**Hand-over note: tweezers for 100 mm wafers**

The customer runs a small device line. Operators load microscopes, probers and wet benches by hand, one wafer at a time. They need hand tweezers that take a wafer by its rim, held like a pencil in a gloved hand.

**Wafer:** SEMI M1, 100 mm across, 0.525 mm thick, 32.5 mm flat, 9.6 g, with a rounded rim. It often lies flat on a bench, so the tool has to get under it.

**Targets**
- Touch only the outer 7 mm of the wafer. Total contact on the device side is 25 mm² at most.
- Open at least 6 mm at rest, and reopen when the hand lets go.
- Close on the wafer with 4 N or less at mid-grip.
- Hold a dry wafer level with a pinch of 12 N or less, anywhere on the grip.
- Survive a 60 N pinch without taking a set, and pass no more than 10 N of it to the wafer.
- Grip at least 35 mm long that doesn't slip in wet gloves.
- Length 140 mm at most. The head enters tray notches 14 mm wide.
- Mass under 20 g, as it is in the hand all shift.

**Environment:** clean room, 20 to 25 °C. The jaws dip into deionised water, isopropanol and acetone. Nothing may flake, rust or shed, and static charge must drain to the operator's glove and wrist strap.

**Business:** 8,000 a year. This is a middle-priced tool: it must last, but a damaged one is replaced, not repaired.

**Maker:** a small metal stamping shop. Its largest press gives 45 tonnes, and hand fitting has to stay short.

---

**What a wafer asks of a grip at its rim**

The wafer weighs 0.094 N, but its centre is 50 mm from the rim. If the lower jaw reaches 5.7 mm in, the overhang gives 0.094 × (50 − 5.7) = 4.2 N mm. Upper contacts 3.1 mm long can resist that with 4.2 / 3.1 = 1.4 N. The clamp is therefore light, and the difficulty is getting it from a hand that may pinch at 5 N or at 60 N.

Three cases set the sizes: closing on the wafer, holding it level, and a hard pinch, for which I take 70 N to leave a margin.

**Two sprung legs, with no pivot**

A pivot with a return spring would give any closing force I like, but its joint rubs, sheds and holds liquid. Two legs joined at the heel need neither.

One long strip folded at the heel would save the joint. However, I estimate that blanking a single leg from hard 1.5 mm strip takes about 35 tonnes. A double-length blank has nearly twice the cut edge, which is beyond the 45-tonne press. So I use two legs, welded face to face.

The tool is 127 mm long. The legs lie together for the first 18 mm, then lean outward at 2.9° each. At 96 mm they bend back parallel.

**A paddle below, four feet above**

Two plain flat jaws would let the wafer slide in until they touched devices. Instead, the lower leg steps outward 2.6 mm and runs on as a flat paddle. The riser is nearly five wafer thicknesses high and stops the rim. From its foot to the paddle's front edge is 5.7 mm, inside the 7 mm allowed.

The upper leg steps inward 3.8 mm, and its step comes down about 1.8 mm ahead of the riser. The 1.2 mm difference between the steps keeps the two heads apart when the jaws meet.

One full-width sole would touch 12 × 3.1 = 37 mm², which is too much. Three slots leave four feet, each 1.6 mm wide: 4 × 1.6 × 3.1 = 20 mm². The feet still span the full 12 mm head, which steadies the wafer against rolling.

The paddle is 0.5 mm thick. Its underside is ground over the last 3 mm to an edge of 0.1 mm, which can start under the rounded rim. With the wedge underneath, the seat stays flat.

**Bending in one place**

A leg 1.5 mm thick throughout would be nearly sixteen times as stiff at the spring as one thinned to 0.6 mm, and far too hard to close. A leg 0.6 mm thick throughout would bow at the grip and pass less of the pinch to the wafer. So each leg is 0.6 mm thick up to 33 mm from the heel, and thickens by 39.5 mm to a grip of about 1.5 mm. A 2 mm grip would add about 3.6 g and break the 20 g limit.

The jaws stand 7.15 mm apart at the tips. Each tip travels (7.15 − 0.525) / 2 = 3.3 mm to reach the wafer, 101.5 mm ahead of the spring's middle, which is a turn of 0.033 rad. The spring is 15 mm long and 9.2 mm wide on average, so the moment is 200,000 × 9.2 × 0.6³/12 × 0.033/15 = 73 N mm. At mid-grip, 37.4 mm ahead of the spring's middle, that takes 2.0 N. The ramp and heel also give a little, so the true force is lower. A 0.7 mm spring would need 115 N mm, over half as much again, and leave less of the pinch for the wafer.

Sideways, the 8.7 mm waist is about 210 times as stiff as it is in closing. The feet stay over the paddle without a guide.

**When the hand squeezes too hard**

As the toes touch the wafer, the rear ends of the grips are still about 0.8 mm apart. A harder pinch brings them together, and from then on they bear mostly on each other.

By then the rear of each grip has moved 0.84 mm at 14 mm from the spring's middle, a turn of 0.06 rad. The mean spring stress is 200,000 × 0.30 × 0.06/15 = 240 MPa. I estimate a peak of 290 MPa, or 395 MPa if the heel gives nothing.

Annealed 316L yields near 200 MPa and would stay bent. Quarter-hard 316L strip yields at 515 MPa at least, resists the three liquids and conducts charge. A plastic is about fifty times less stiff, so an equally stiff paddle would be about 1.8 mm thick and have to lift the rim nearly four times as far to get under it.

**Soles that come flat under load**

Closing turns each leg by about 2°. The jaw faces lean 0.7° the other way, which leaves them toed in by a little over 1°, so the toes touch first. As the pinch grows, the legs bow and bring the soles flat. I estimate that this happens at a pinch of 7 to 8 N at mid-grip.

**Grip and neck**

Each leg has 34 grooves, 0.2 mm deep at 1.05 mm pitch, over 35 mm. They start 45 mm from the heel, because a pinch much further back has too little leverage. Bevels ease the outer edges along the grip and neck. The neck narrows to 5.3 mm and thins evenly on both faces towards the 0.5 mm head.

**Making the legs**

At 8,000 tools a year, press tools pay. Both legs start from one common blanking die and one strip thickness.

- **Grinding** is done while the blanks are flat, except for the paddle's wedge, which is ground after forming. Spring thickness needs close control, because stiffness follows its cube. The main thickness changes are gentle ramps.
- **Forming** makes the steps and the outward bends. The steps have inside radii of 0.5 mm, one head thickness.
- **Coining** makes the bevels and the grooves, which are shallow and evenly pitched.
- **Trimming** the finger leg's tip also cuts its slots.
- **Finishing** is a polish and passivation, with no coating to flake.

Nothing is bought in except strip.

**Putting it together**

1. Deburr the legs and polish the jaw faces while they can be reached.
2. Lay the paddle leg in the fixture with its grooves outward, and lay the finger leg on it, located from the head.
3. Make two 3 mm spot welds, 3 and 10 mm from the heel's end. This keeps their heat out of the springs.
4. Set the opening on a gauge, and match the soles to a dummy wafer.
5. Polish the weld marks, clean, passivate, dry and cap the jaws.

**Check against the brief**

| Target | Verdict |
|---|---|
| Outer 7 mm only | Met: 5.7 mm |
| Device-side contact 25 mm² | Met: 20 mm² |
| Gets under a flat wafer | To be tested: 0.1 mm edge |
| Opens 6 mm | Met: 7.1 mm |
| Reopens by itself | Met: the springs stay elastic in normal closing, at 395 × 0.033/0.06 = 217 MPa at worst against 515 MPa |
| Closes with 4 N | Met: 2.0 N at most |
| Holds level with 12 N anywhere on the grip | Not shown: 10.7 N at the first groove, the hardest place, but the soles may lie flat there only from 13 N; the jaw lean must change |
| 60 N pinch, no set | To be tested: 290 to 395 MPa estimated in the spring, against 515 MPa; 140 MPa at the weld, which its heat anneals to about 200 MPa |
| 10 N at most reaches the wafer | To be tested: about 7 N estimated with the pinch 70 mm from the heel |
| Grip 35 mm long | Met: 35.3 mm |
| No slip in wet gloves | To be tested |
| Length 140 mm, head 14 mm | Met: 127 and 11.98 mm |
| Under 20 g | Met: 16.5 g |
| Liquids, no shedding | To be tested: bare passivated 316L |
| Drains charge | Met by the bare steel; the glove and strap complete the path |
| 45-tonne press | To be tested: about 35 tonnes estimated for blanking; the coining load has still to be worked out |
| Short hand fitting | To be tested |
| Middle price | Not costed: press tools, grinding and hand setting must be priced before release |
| Must last | To be tested: repeated closing, above all at the spot welds |

Leverage sets both the spring's thickness and the rear end of the grip. Closing and clamping together need 73 + 1.4 × 101.5 = 215 N mm at the spring. That is 5.8 N at mid-grip and 10.7 N at the first groove, 20 mm ahead of the spring's middle. It counts on the backs of the soles bearing, which at that groove may take 7 × 37.4 / 20 = 13 N or more. The jaws' 0.7° lean must therefore grow until the soles lie flat within 12 N there. Springs of 0.7 mm would need 115 + 1.4 × 101.5 = 257 N mm, or 12.8 N at that groove, which is over the limit. Five more grooves at the rear would start the grip 14.8 mm ahead of the spring's middle, where even the 0.6 mm springs would need 14.5 N. A pinch at the front end of the grip presses harder on the wafer than one at 70 mm, so the 10 N limit has to be tested there too.

Weak spots remain. The lapped heel is a crevice that must be blown dry. Every pair needs setting by hand. Below a pinch of 7 to 8 N at mid-grip the toes bear, and above it the backs of the soles do. A drop, or an outward pull of a few newtons on one tip, can bend a leg; drop tests must settle whether the heel needs a stop against opening too far.

design.py (build123d, millimetres) builds the pieces and their assembly, and ends with product, the parts list, where each made piece names the folder of its shop programs. Its other words: joins: how the copies of a body hold; after: joints that move first; stops: copies that meet at the end of a range; order: each copy with the way it comes from, and how far; show: about six seconds of the product at work; stands: false if it is held, hung or bolted down; limbs: a latch, tab or flap that bends as part of its piece; yearly: how many are made in a year; spec: the ratings, loads, sizes and flows of such a product.

FILE: design.py
"""Tweezers for 100 mm wafers: four flat feet close on a stepped paddle."""
from math import copysign, degrees, radians, tan

from build123d import *


# A leg lies along X from its heel, the heel's inner face on z = 0 and the grip facing +Z.
LENGTH = 127
HEAD_W = 11.98
HEAD_X = 117.5
# Corners of the outline as (x, half width, radius): heel, waist, belly, neck, flare, head.
CORNERS = [(0, 5.5, 5), (32, 4.3, 250), (65, 4.7, 200), (92, 2.45, 150),
           (113.2, 3.05, 14), (HEAD_X, HEAD_W / 2, 1)]

GRIP_T = 1.5
SPRING_T = 0.6
HEAD_T = 0.5
RELIEF = 0.3  # off the inner face of heel and spring
HEEL_X = 18  # the legs part here
RAMP_X = (33, 39.5)  # from spring to grip; only a hard pinch makes the grips meet, which spares the springs
SHOULDER_X, SHOULDER_H = 52, 0.05  # the ground inner face ends here
TAPER_X = 96  # the neck thins from here to the head, equally on both faces
LEAN, LEAN_R = 2.9, 40  # a leg is bent outward at the heel, and back by as much at the taper

# A leg's faces before it is bent, as (x, z).
GRIP_Z = GRIP_T - RELIEF
TAPER = (GRIP_T - HEAD_T) / 2
INNER = [(0, 0), (RAMP_X[0], 0), (RAMP_X[1], SHOULDER_H - RELIEF), (SHOULDER_X, SHOULDER_H - RELIEF),
         (SHOULDER_X, -RELIEF), (TAPER_X, -RELIEF), (HEAD_X, TAPER - RELIEF)]
OUTER = [(0, SPRING_T), (RAMP_X[0], SPRING_T), (RAMP_X[1], GRIP_Z), (TAPER_X, GRIP_Z), (HEAD_X, GRIP_Z - TAPER)]

GROOVES, GROOVE_X, GROOVE_PITCH = 34, 45.55, 1.05  # further back, holding a wafer takes too hard a pinch
GROOVE_R, GROOVE_DEPTH = 0.35, 0.2
# Eased outer edges as (x, width): narrow along the grip, wide at the neck.
BEVEL = [(32, 0.7), (44, 0.7), (54, 0.75), (65, 0.7), (76, 0.7), (86, 0.65), (95, 0.8),
         (103, 1.05), (108, 0.95), (111, 0.75), (114, 0.4), (116.5, -0.1)]
BEVEL_ANGLE = 28

WAFER_T = 0.525  # SEMI M1 wafer, 100 mm
STEP_ANGLE = 80
BEND_R = HEAD_T
JAW_LEAN = 0.7  # the toes touch first, and the soles come flat under a carrying grip
FINGERS, FINGER_W, FINGER_R = 4, 1.6, 0.8
FINGER_BEND_X, FINGER_STEP = 122.4, 3.8
FINGER_PITCH = (HEAD_W - FINGER_W) / (FINGERS - 1)
SLOT_W = FINGER_PITCH - FINGER_W
SLOT_L, SLOT_R = 3.5, 0.3  # the slots end at the foot of the step
PADDLE_BEND_X, PADDLE_STEP, PADDLE_R = 120.8, 2.6, 1.2
SEAT_X = LENGTH - 2  # where the feet bear on the wafer
WEDGE_L, EDGE_T = 3, 0.1  # wedge under the paddle


def slope(angle):
    return tan(radians(angle))


def rise(x):
    """How far the two bends carry the leg outward."""
    return (min(max(x, HEEL_X), TAPER_X) - HEEL_X) * slope(LEAN)


def outer_z(x):
    """Height of the outer face of grip and neck."""
    return rise(x) + GRIP_Z - TAPER * max(0, x - TAPER_X) / (HEAD_X - TAPER_X)


HEAD_Z = rise(HEAD_X) + TAPER - RELIEF  # the head's inner face


def jaw_z(x, step):
    """Height of a jaw's gripping face."""
    return HEAD_Z + step + (x - SEAT_X) * slope(JAW_LEAN)


WEDGE = [(x, jaw_z(x, PADDLE_STEP) + t) for x, t in [(LENGTH - WEDGE_L, HEAD_T), (LENGTH, EDGE_T)]]


def outline(length, tip_r):
    """Corners all round a leg, as (x, y, radius)."""
    half = [*CORNERS, (length, HEAD_W / 2, tip_r)]
    return [(x, -y, r) for x, y, r in half] + half[::-1]


def rounded(corners):
    """A polygon with its own radius at each corner."""
    with BuildSketch() as shape:
        Polygon(*[(x, y) for x, y, _ in corners], align=None)
        for x, y, r in corners:
            if r:
                fillet(shape.vertices().sort_by_distance((x, y, 0))[0], r)
    return shape.sketch


def bent(face):
    """Corners of a leg's face after its two bends, as (x, z, radius)."""
    heel, *rest = face
    return [(x, z + rise(x), LEAN_R if x in (HEEL_X, TAPER_X) else 0) for x, z in (heel, (HEEL_X, heel[1]), *rest)]


def section(bend_x, step, end=LENGTH):
    """A leg from the side. Its jaw steps outward at bend_x, or inward if step is negative."""
    foot_x = bend_x + abs(step) / slope(STEP_ANGLE)
    shift = copysign(HEAD_T * slope(STEP_ANGLE / 2), step)
    r1, r2 = (BEND_R + HEAD_T, BEND_R) if step > 0 else (BEND_R, BEND_R + HEAD_T)
    inner = [*bent(INNER), (bend_x, HEAD_Z, r1),
             (foot_x, jaw_z(foot_x, step), r2), (end, jaw_z(end, step), 0)]
    outer = [*bent(OUTER), (bend_x - shift, HEAD_Z + HEAD_T, r2),
             (foot_x - shift, jaw_z(foot_x - shift, step) + HEAD_T, r1),
             (end, jaw_z(end, step) + HEAD_T, 0)]
    return Plane.XZ * rounded(inner + outer[::-1])


def grooves():
    """The ribs that coin the grip."""
    places = [GROOVE_X + i * GROOVE_PITCH for i in range(GROOVES)]
    with BuildPart() as ribs:
        with BuildSketch(Plane.XZ):
            with Locations(*[(x, outer_z(x) + GROOVE_R - GROOVE_DEPTH) for x in places]):
                Circle(GROOVE_R)
        extrude(amount=HEAD_W / 2, both=True)
    return ribs.part


def bevels():
    """The two wedges that ease the outer edges."""
    rim = rounded(outline(LENGTH, 0)).wire()
    fall = slope(BEVEL_ANGLE)
    with BuildPart() as wedges:
        for x, width in BEVEL:
            edge_y = max(point.Y for point in rim.intersect(Plane.YZ.offset(x)))
            with BuildSketch(Plane.YZ.offset(x)):
                with Locations((edge_y, outer_z(x) - width * fall)):
                    Polygon((0.2, -0.2 * fall), (0.2, 2 * fall), (-2, 2 * fall), align=None)
        loft()
        mirror(about=Plane.XZ)
    return wedges.part


def leg(bend_x, step, tip_r):
    """Heel, spring, grooved grip, bevelled neck and stepped jaw."""
    side, plan = section(bend_x, step), rounded(outline(LENGTH, tip_r))
    coined = [bevels(), grooves()]
    with BuildPart() as body:
        extrude(side, amount=HEAD_W, both=True)
        extrude(plan, amount=HEAD_W, both=True, mode=Mode.INTERSECT)
        for feature in coined:
            add(feature, mode=Mode.SUBTRACT)
    return body.part


def make_finger_leg():
    body = leg(FINGER_BEND_X, -FINGER_STEP, FINGER_R)
    with BuildPart() as finger_leg:
        add(body)
        with BuildSketch():
            with Locations((LENGTH, 0)), GridLocations(0, FINGER_PITCH, 1, FINGERS - 1):
                RectangleRounded(2 * SLOT_L, SLOT_W, SLOT_R)
        extrude(amount=HEAD_W, both=True, mode=Mode.SUBTRACT)
    return finger_leg.part


def make_paddle_leg():
    body = leg(PADDLE_BEND_X, PADDLE_STEP, PADDLE_R)
    with BuildPart() as paddle_leg:
        add(body)
        with BuildSketch(Plane.XZ):
            Polygon(*WEDGE, (LENGTH, jaw_z(LENGTH, PADDLE_STEP) + GRIP_T), align=None)
        extrude(amount=HEAD_W, both=True, mode=Mode.SUBTRACT)
    return paddle_leg.part


if __name__ == "__main__":
    assembly = Compound(children=[
        Location((0, 0, 0), (-90, 0, -90)) * make_paddle_leg(),  # Paddle leg-1
        Location((0, 0, 0), (90, 0, 90)) * make_finger_leg(),  # Finger leg-1
    ])

# Annealed springs would take a set, so the strip is ordered by its temper
STEEL = {"material": "stainless steel 316L",
         "temper": "cold-rolled strip, quarter hard to ASTM A666, yield 515 MPa at least"}
FLEX_X = (HEEL_X + RAMP_X[0]) / 2  # centre of the spring's bending
FLEX_Y = rise(FLEX_X) + SPRING_T / 2
FREE_LEG = [[FLEX_X, -HEAD_W, -HEAD_W], [LENGTH + 1, HEAD_W, HEAD_W]]
GAP = jaw_z(LENGTH, PADDLE_STEP) + jaw_z(LENGTH, -FINGER_STEP)
# Each leg's swing until the toes touch a wafer, and until the empty jaws meet.
ON_WAFER, SHUT = (degrees((GAP - t) / 2 / (LENGTH - FLEX_X)) for t in (WAFER_T, 0))

product = {
    "name": "Wafer handling tweezers",
    "yearly": 8000,
    "pieces": {
        "Finger leg": {"folder": "finger_leg", **STEEL, "finish": "satin stainless steel"},
        "Paddle leg": {"folder": "paddle_leg", **STEEL, "finish": "satin stainless steel"},
    },
    # Two 3 mm spot welds, 3 and 10 from the heel's end, so that their heat misses the springs
    "joins": [["Finger leg-1", "Paddle leg-1", "weld"]],
    # Both legs close at once, each bending along its whole spring
    "limbs": [
        {"name": "paddle", "of": "Paddle leg-1", "box": FREE_LEG, "at": [0, FLEX_Y, FLEX_X],
         "axis": [1, 0, 0], "range": [0, SHUT]},
        {"name": "fingers", "of": "Finger leg-1", "box": FREE_LEG, "at": [0, -FLEX_Y, FLEX_X],
         "axis": [-1, 0, 0], "range": [0, SHUT], "after": {"paddle": SHUT}},
    ],
    "stops": [{"joint": "fingers", "at": SHUT, "between": ["fingers", "paddle"]}],
    "order": [{"put": ["Paddle leg-1"]},
              {"put": ["Finger leg-1"], "from": [0, -1, 0], "travel": 20}],
    "show": [{"move": {"paddle": angle, "fingers": angle}, "seconds": 1.5} for angle in (ON_WAFER, 0, SHUT, 0)],
    "stands": False,  # held in the hand
    "spec": {"size": [LENGTH, HEAD_W, None], "grams": 16.5, "wafer": 100,
             "mates": [  # paddle and soles take the rim of a SEMI M1 wafer
                 ["Paddle leg-1", "edge grip for a 100 mm wafer",
                  [0, jaw_z(SEAT_X, PADDLE_STEP), SEAT_X], [0, -1, slope(JAW_LEAN)]],
                 ["Finger leg-1", "edge grip for a 100 mm wafer",
                  [0, -jaw_z(SEAT_X, -FINGER_STEP), SEAT_X], [0, 1, slope(JAW_LEAN)]]],
             "wetted": ["Paddle leg-1", "Finger leg-1"], "meets": ["DI water", "isopropanol", "acetone"],
             # A full pinch; it acts on both grips, which then bear mostly on each other
             "loads": [{"joint": name, "newtons": 70} for name in ("paddle", "fingers")]},
}
